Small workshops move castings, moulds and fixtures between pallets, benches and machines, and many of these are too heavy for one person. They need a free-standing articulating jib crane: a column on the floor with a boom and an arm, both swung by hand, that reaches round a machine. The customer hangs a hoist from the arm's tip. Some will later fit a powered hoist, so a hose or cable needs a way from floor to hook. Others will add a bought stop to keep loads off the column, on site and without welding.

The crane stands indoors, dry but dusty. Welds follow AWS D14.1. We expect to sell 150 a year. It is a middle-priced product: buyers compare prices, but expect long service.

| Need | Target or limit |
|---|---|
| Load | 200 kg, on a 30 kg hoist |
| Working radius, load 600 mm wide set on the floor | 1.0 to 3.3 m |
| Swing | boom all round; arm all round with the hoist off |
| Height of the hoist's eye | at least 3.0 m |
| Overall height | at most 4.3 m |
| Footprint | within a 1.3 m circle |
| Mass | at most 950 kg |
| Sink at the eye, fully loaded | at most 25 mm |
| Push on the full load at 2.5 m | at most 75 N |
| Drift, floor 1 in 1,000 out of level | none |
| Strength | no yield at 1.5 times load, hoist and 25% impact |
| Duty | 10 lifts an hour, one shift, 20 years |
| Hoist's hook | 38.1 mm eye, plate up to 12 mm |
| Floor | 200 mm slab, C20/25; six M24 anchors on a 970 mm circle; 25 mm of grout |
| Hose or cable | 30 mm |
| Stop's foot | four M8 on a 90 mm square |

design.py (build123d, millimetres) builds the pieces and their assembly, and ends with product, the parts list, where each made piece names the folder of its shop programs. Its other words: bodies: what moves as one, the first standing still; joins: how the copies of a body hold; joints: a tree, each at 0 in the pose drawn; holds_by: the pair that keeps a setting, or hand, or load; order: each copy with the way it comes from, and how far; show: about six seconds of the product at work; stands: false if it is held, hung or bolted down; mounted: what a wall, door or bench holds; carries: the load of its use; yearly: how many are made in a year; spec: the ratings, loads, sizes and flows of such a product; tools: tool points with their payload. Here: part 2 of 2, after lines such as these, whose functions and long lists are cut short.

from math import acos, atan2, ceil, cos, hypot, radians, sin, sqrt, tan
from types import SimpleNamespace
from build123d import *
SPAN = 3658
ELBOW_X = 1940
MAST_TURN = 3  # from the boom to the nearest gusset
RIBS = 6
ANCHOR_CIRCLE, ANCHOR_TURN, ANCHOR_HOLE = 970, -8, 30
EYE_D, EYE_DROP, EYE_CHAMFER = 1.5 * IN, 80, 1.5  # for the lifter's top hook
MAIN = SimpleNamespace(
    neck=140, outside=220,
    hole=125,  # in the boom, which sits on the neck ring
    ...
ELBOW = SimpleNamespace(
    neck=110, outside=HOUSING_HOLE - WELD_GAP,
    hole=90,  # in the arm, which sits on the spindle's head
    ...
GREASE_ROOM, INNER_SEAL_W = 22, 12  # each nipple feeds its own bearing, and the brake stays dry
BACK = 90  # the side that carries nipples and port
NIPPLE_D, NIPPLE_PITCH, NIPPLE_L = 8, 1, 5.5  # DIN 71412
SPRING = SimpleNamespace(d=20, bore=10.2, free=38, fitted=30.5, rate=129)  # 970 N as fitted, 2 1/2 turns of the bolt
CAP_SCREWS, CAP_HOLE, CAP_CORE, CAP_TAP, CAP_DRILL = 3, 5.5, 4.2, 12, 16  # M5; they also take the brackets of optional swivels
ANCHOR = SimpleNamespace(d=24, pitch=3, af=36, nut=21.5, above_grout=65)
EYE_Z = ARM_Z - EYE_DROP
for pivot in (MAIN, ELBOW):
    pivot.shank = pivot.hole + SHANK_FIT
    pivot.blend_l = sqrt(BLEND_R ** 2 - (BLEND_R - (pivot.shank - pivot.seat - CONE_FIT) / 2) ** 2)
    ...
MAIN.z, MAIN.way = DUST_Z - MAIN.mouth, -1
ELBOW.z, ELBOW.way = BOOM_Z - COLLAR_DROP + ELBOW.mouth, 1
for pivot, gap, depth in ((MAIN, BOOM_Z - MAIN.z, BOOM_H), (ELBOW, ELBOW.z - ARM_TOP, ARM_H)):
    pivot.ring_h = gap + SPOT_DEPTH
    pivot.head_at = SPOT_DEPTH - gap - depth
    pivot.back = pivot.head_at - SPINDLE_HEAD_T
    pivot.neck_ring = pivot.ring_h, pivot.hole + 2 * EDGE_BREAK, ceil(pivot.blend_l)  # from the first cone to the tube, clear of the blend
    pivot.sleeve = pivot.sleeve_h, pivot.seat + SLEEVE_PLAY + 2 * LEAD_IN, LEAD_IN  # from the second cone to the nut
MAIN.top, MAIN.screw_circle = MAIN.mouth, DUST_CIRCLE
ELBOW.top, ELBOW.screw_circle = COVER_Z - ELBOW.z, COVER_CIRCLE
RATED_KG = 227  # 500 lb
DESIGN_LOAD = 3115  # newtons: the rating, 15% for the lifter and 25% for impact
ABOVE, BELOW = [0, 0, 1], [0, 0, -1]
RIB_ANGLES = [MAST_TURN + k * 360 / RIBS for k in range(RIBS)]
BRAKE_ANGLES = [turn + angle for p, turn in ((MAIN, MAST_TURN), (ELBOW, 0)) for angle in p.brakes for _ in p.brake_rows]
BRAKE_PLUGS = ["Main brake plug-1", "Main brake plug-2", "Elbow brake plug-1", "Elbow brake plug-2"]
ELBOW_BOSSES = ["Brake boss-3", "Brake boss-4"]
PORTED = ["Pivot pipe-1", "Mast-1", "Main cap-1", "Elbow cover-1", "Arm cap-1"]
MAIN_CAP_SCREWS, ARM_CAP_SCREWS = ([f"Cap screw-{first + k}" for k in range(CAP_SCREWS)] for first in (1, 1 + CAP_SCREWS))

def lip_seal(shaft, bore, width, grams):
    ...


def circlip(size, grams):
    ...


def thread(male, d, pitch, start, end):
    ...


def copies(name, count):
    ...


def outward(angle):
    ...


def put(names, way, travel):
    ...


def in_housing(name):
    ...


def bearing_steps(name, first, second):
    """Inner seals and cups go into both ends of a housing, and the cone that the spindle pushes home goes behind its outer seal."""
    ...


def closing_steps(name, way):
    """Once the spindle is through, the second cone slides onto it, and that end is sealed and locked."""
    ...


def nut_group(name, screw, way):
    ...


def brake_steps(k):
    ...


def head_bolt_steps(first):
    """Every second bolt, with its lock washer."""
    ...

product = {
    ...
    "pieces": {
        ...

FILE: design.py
        "Main inner seal": lip_seal(MAIN.seat, MAIN.inner_seal, INNER_SEAL_W, grams=150),
        "Elbow outer seal": lip_seal(ELBOW.neck, ELBOW.cup, ELBOW.seal_w, grams=85),
        "Elbow inner seal": lip_seal(ELBOW.seat, ELBOW.inner_seal, INNER_SEAL_W, grams=95),
        "Main circlip": circlip("ASME B18.27 NA1 for a 4 1/4 in shaft", grams=51),
        "Elbow circlip": circlip("DIN 471 75 x 2.5", grams=25),
        "Brake spring": {"bought": f"die spring ISO 10243 red, {SPRING.d} x {SPRING.free}, {SPRING.rate} N/mm, free length {SPRING.free}",
                         "material": "spring steel", "finish": "red paint", "grams": 35},
        "Grease nipple": {"bought": "grease nipple DIN 71412 A M8 x 1", "material": "steel", "finish": "zinc steel", "grams": 5,
                          "threads": thread(True, NIPPLE_D, NIPPLE_PITCH, 0, -NIPPLE_L)},
        "Port plug": {"bought": "ribbed rubber blanking plug for a 40 hole", "material": "rubber NBR", "finish": "black rubber", "grams": 11},
        # Cut to 215 and bonded 125 deep, under 25 of grout, in a reinforced C20/25 slab 200 thick and sound over 2.5 x 2.5 m. The worst is pulled
        # with 10 kN; each must hold 40 (its cone of cracked concrete gives 48). The nuts take 80 N m, which is 17 kN.
        "Anchor rod": {"bought": "bonded anchor rod M24, grade 8.8", "material": "steel", "finish": "blackened steel",
                       "threads": thread(True, ANCHOR.d, ANCHOR.pitch, 0, ANCHOR.above_grout)},
        "Anchor nut": {"bought": "ISO4032 M24", "finish": "blackened steel"},
        "Anchor washer": {"bought": "thick washer DIN 6340 25 x 60 x 8", "material": "steel", "finish": "blackened steel", "grams": 145},
        "Anchor lock washer": {"bought": "lock washer DIN 127 B 24", "material": "spring steel", "finish": "blackened steel", "grams": 26},
        "Head bolt": {"bought": "ISO4017 M20x55", "finish": "zinc steel"},  # grade 8.8
        "Head lock washer": {"bought": "lock washer DIN 127 B 20", "material": "spring steel", "finish": "zinc steel", "grams": 15},
        "Brake bolt": {"bought": "ISO4026 M24x45", "finish": "zinc steel"},
        "Jam nut": {"bought": "ISO4035 M24", "finish": "zinc steel"},
        "Clamp screw": {"bought": "ISO4762 M8x25"},
        # The M5 screws go in with medium thread locker, at 1 N m on acetal
        "Cap screw": {"bought": "ISO10642 M5x16", "finish": "blackened steel"},
        "Dust cap screw": {"bought": "ISO10642 M5x12", "finish": "blackened steel"},
        "Cover screw": {"bought": "ISO10642 M5x40", "finish": "blackened steel"},
    },
    "bodies": {
        "mast": ["Base plate-1", "Mast-1"],
        "boom": ["Boom-1", *copies("Boom doubler", 2), *copies("Boom end plate", 2),
                 "Main spindle-1", "Main neck ring-1", *copies("Main bearing cone", 2), "Main sleeve-1",
                 "Main lock nut-1", "Clamp screw-1", "Main circlip-1", "Main cap-1", "Elbow housing-1", *in_housing("Elbow"),
                 *copies("Elbow seal spacer", 2), "Elbow cover-1", *copies("Cover screw", CAP_SCREWS),
                 *ELBOW_BOSSES, *copies("Elbow brake plug", 2),
                 "Brake spring-3", "Brake bolt-3", "Jam nut-3", "Brake spring-4", "Brake bolt-4", "Jam nut-4",
                 "Grease nipple-3", "Grease nipple-4", *MAIN_CAP_SCREWS, "Port plug-3", "Port plug-4"],
        "arm": ["Arm-1", *copies("Arm doubler", 2), "Arm end plate-1", "Clevis-1",
                "Elbow spindle-1", "Elbow neck ring-1", *copies("Elbow bearing cone", 2), "Elbow sleeve-1",
                "Elbow lock nut-1", "Clamp screw-2", "Elbow circlip-1", "Arm cap-1", *ARM_CAP_SCREWS, "Port plug-5"],
    },
    "joins": [
        # MIG fillet welds to AWS D14.1: 5 on the tubes, 6 from the doublers to both webs, 8 in the head. Where the elbow
        # housing's seams meet the boom's corners they run on as flare-bevel welds. The seams round end plates and clevis
        # are bevelled by hand, filled and dressed flush, and cut edges are deburred; beads and bevels are not drawn
        ["Mast-1", "Base plate-1", "weld"],
        ["Top plate-1", "Mast-1", "weld"],
        *[[rib, other, "weld"] for rib in copies("Base gusset", RIBS) for other in ("Mast-1", "Base plate-1")],
        ["Pivot pipe-1", "Head flange-1", "weld"],
        *[[rib, other, "weld"] for rib in copies("Head gusset", RIBS) for other in ("Pivot pipe-1", "Head flange-1")],
        *[[boss, "Pivot pipe-1", "weld"] for boss in copies("Brake boss", 2)],
        *[[boss, "Boom-1", "weld"] for boss in ELBOW_BOSSES],
        *[[piece, "Boom-1", "weld"] for piece in (*copies("Boom doubler", 2), "Elbow housing-1", *copies("Boom end plate", 2))],
        *[[piece, "Arm-1", "weld"] for piece in (*copies("Arm doubler", 2), "Arm end plate-1", "Clevis-1")],
        *[["Main spindle-1", piece, "press"] for piece in ("Boom-1", *copies("Boom doubler", 2))],
        *[["Elbow spindle-1", piece, "press"] for piece in ("Arm-1", *copies("Arm doubler", 2))],
        *[[plug, piece, "press"] for plug, piece in zip(copies("Port plug", len(PORTED)), PORTED)],
        *[[piece, "Pivot pipe-1", "press"] for piece in in_housing("Main")],
        *[[piece, "Elbow housing-1", "press"] for piece in in_housing("Elbow")],
    ],
    # Under rating and lifter, sag and 1 in 1000 of tilt drive slew and elbow with 12 and 18 N m at most.
    # Two dry plugs each (friction 0.3) hold 34 and 24 N m, and bearings and seals add about 17 and 6.
    # A plug bears 2.9 MPa, and loses 13% of that a mm of wear: so worn, and at friction 0.2, the elbow still holds 20.
    # At 2.6 m the load goes round with 20 N and in or out with 46, or 64 against sag and tilt.
    # The elbow's two springs push the boom's web out by 0.07, with 38 MPa.
    "joints": [
        {"name": "slew", "type": "hinge", "on": "mast", "moves": "boom", "at": [0, 0, MAIN.z], "axis": ABOVE,
         "holds_by": ["Main brake plug-1", "Main spindle-1"]},  # the second plug holds as much
        # Only the empty clevis passes the head: a lifter meets its flange at about 170 degrees, a load 600 wide the mast at 165.
        # On the arm's four M8, a stop 130 wide over its rubber bumpers meets the boom's webs at 161.5 each way, and has 22 of stroke to 165.
        {"name": "elbow", "type": "hinge", "on": "boom", "moves": "arm", "at": [ELBOW_X, 0, ELBOW.z], "axis": ABOVE,
         "holds_by": ["Elbow brake plug-1", "Elbow spindle-1"]},  # the second plug holds as much
    ],
    "tools": [{"on": "Clevis-1", "at": [SPAN, 0, EYE_Z], "payload_kg": RATED_KG}],
    "carries": [{"on": ["Clevis-1"], "newtons": DESIGN_LOAD}],
    "stands": False,
    "mounted": ["Base plate-1", *copies("Anchor rod", RIBS)],  # the plate lies on a bed of grout, which is not drawn
    # Each weldment is bored or faced after its last seam, and painted; only then is its ground spindle chilled and dropped in.
    # A brake's track passes through the first cone, so cones and lips go in only lightly oiled.
    # Each pivot is closed nut end up, its thread taped for the lips to pass.
    # While the pivot is turned, the main nut is drawn to 160 N m (10 kN) and the elbow's to 60 (5 kN); both are then clamped.
    # With the inner seals now on their tracks, each nipple takes NLGI 2 lithium grease until it shows at the outer seal.
    # Before its plugs go in, each brake's track is turned past a solvent swab in the plug holes until the swab stays clean.
    "order": [
        {"group": "mast", "steps": [
            {"put": ["Base plate-1"]},
            put("Mast-1", ABOVE, 100),
            *[put(rib, outward(angle), 400) for rib, angle in zip(copies("Base gusset", RIBS), RIB_ANGLES)],
            put("Top plate-1", ABOVE, 100),
            put("Port plug-2", outward(MAST_TURN + BACK), 60),
        ]},
        {"group": "head", "steps": [
            {"put": ["Head flange-1"]},
            put("Pivot pipe-1", ABOVE, 60),
            *[put(boss, outward(angle), 60) for boss, angle in zip(copies("Brake boss", 2), BRAKE_ANGLES)],
            *[put(rib, outward(angle), 160) for rib, angle in zip(copies("Head gusset", RIBS), RIB_ANGLES)],
            *bearing_steps("Main", ABOVE, BELOW),
            put("Dust cap-1", ABOVE, 40),
            put(copies("Dust cap screw", CAP_SCREWS), ABOVE, 40),
            put(["Grease nipple-1", "Grease nipple-2"], outward(MAST_TURN + BACK), 40),
        ]},
        {"group": "boom", "steps": [
            {"put": ["Boom-1"]},
            put(copies("Boom doubler", 2), [-1, 0, 0], 300),
            put("Elbow housing-1", BELOW, 280),
            *[put(boss, outward(BACK), 60) for boss in ELBOW_BOSSES],  # in their seats, they hold the housing from turning until it is tacked
            put("Boom end plate-1", [-1, 0, 0], 60),
            put("Boom end plate-2", [1, 0, 0], 60),
            put("Main spindle-1", ABOVE, 620),
            put("Main neck ring-1", BELOW, 380),
            *bearing_steps("Elbow", BELOW, ABOVE),
            put(["Grease nipple-3", "Grease nipple-4"], outward(BACK), 40),
        ]},
        {"group": "arm", "steps": [
            {"put": ["Arm-1"]},
            put(copies("Arm doubler", 2), [-1, 0, 0], 240),
            put("Arm end plate-1", [-1, 0, 0], 60),
            put("Clevis-1", [1, 0, 0], 60),
            put("Elbow spindle-1", BELOW, 480),
            put("Elbow neck ring-1", ABOVE, 340),
        ]},
        nut_group("Main", "Clamp screw-1", [0, -1, 0]),
        nut_group("Elbow", "Clamp screw-2", [0, 1, 0]),
        *[{"group": f"brake bolt {k}", "steps": [{"put": [f"Brake bolt-{k}"]}, put(f"Jam nut-{k}", outward(angle + 180), 50)]}
          for k, angle in enumerate(BRAKE_ANGLES, 1)],
        {"group": "jib", "steps": [
            {"put": ["@boom"]},
            put("@arm", BELOW, 340),
            *closing_steps("Elbow", ABOVE),
            put("@head", BELOW, 380),
            *closing_steps("Main", BELOW),
            *[step for k in range(len(BRAKE_PLUGS)) for step in brake_steps(k + 1)],
            put("Port plug-1", outward(MAST_TURN + BACK), 60),
            put("Elbow cover-1", ABOVE, 60),
            put(copies("Cover screw", CAP_SCREWS), ABOVE, 60),
            put("Main cap-1", ABOVE, 60),
            put(MAIN_CAP_SCREWS, ABOVE, 40),
            put("Arm cap-1", BELOW, 60),
            put(ARM_CAP_SCREWS, BELOW, 40),
            put(["Port plug-3", "Port plug-4"], ABOVE, 40),
            put("Port plug-5", BELOW, 40),
        ]},
        {"put": copies("Anchor rod", RIBS)},
        put("@mast", ABOVE, 100),  # plumbed on three jack screws, which come out once the grout has set
        put(copies("Anchor washer", RIBS), ABOVE, 60),
        put(copies("Anchor lock washer", RIBS), ABOVE, 60),
        put(copies("Anchor nut", RIBS), ABOVE, 60),
        put("@jib", ABOVE, 200),  # about 315 kg, in two slings choked round the boom
        # It hangs there, on six slack bolts, while it is shimmed level; then the other six go in, and all are torqued
        *head_bolt_steps(1),
        *[put(shim, outward(angle), 120) for shim, angle in zip(copies("Shim", RIBS), RIB_ANGLES)],
        *head_bolt_steps(2),
    ],
    "show": [
        {"move": {"slew": -50, "elbow": 110}, "seconds": 1.5},
        {"move": {"slew": -180, "elbow": 0}, "seconds": 2},
        {"move": {"slew": -270, "elbow": -150}, "seconds": 1.5},
        {"move": {"slew": -360, "elbow": -360}, "seconds": 2},
    ],
    "spec": {
        "size": [4240, None, 3857],
        "grams": 800000,
        "mates": [["Base plate-1", f"PCD {ANCHOR_CIRCLE}"], ["Clevis-1", "hook eye 38.1"]],
        "loads": [{"on": "Clevis-1", "newtons": DESIGN_LOAD, "way": BELOW, "at": [SPAN, 0, EYE_Z - EYE_D / 2]}],
    },
}
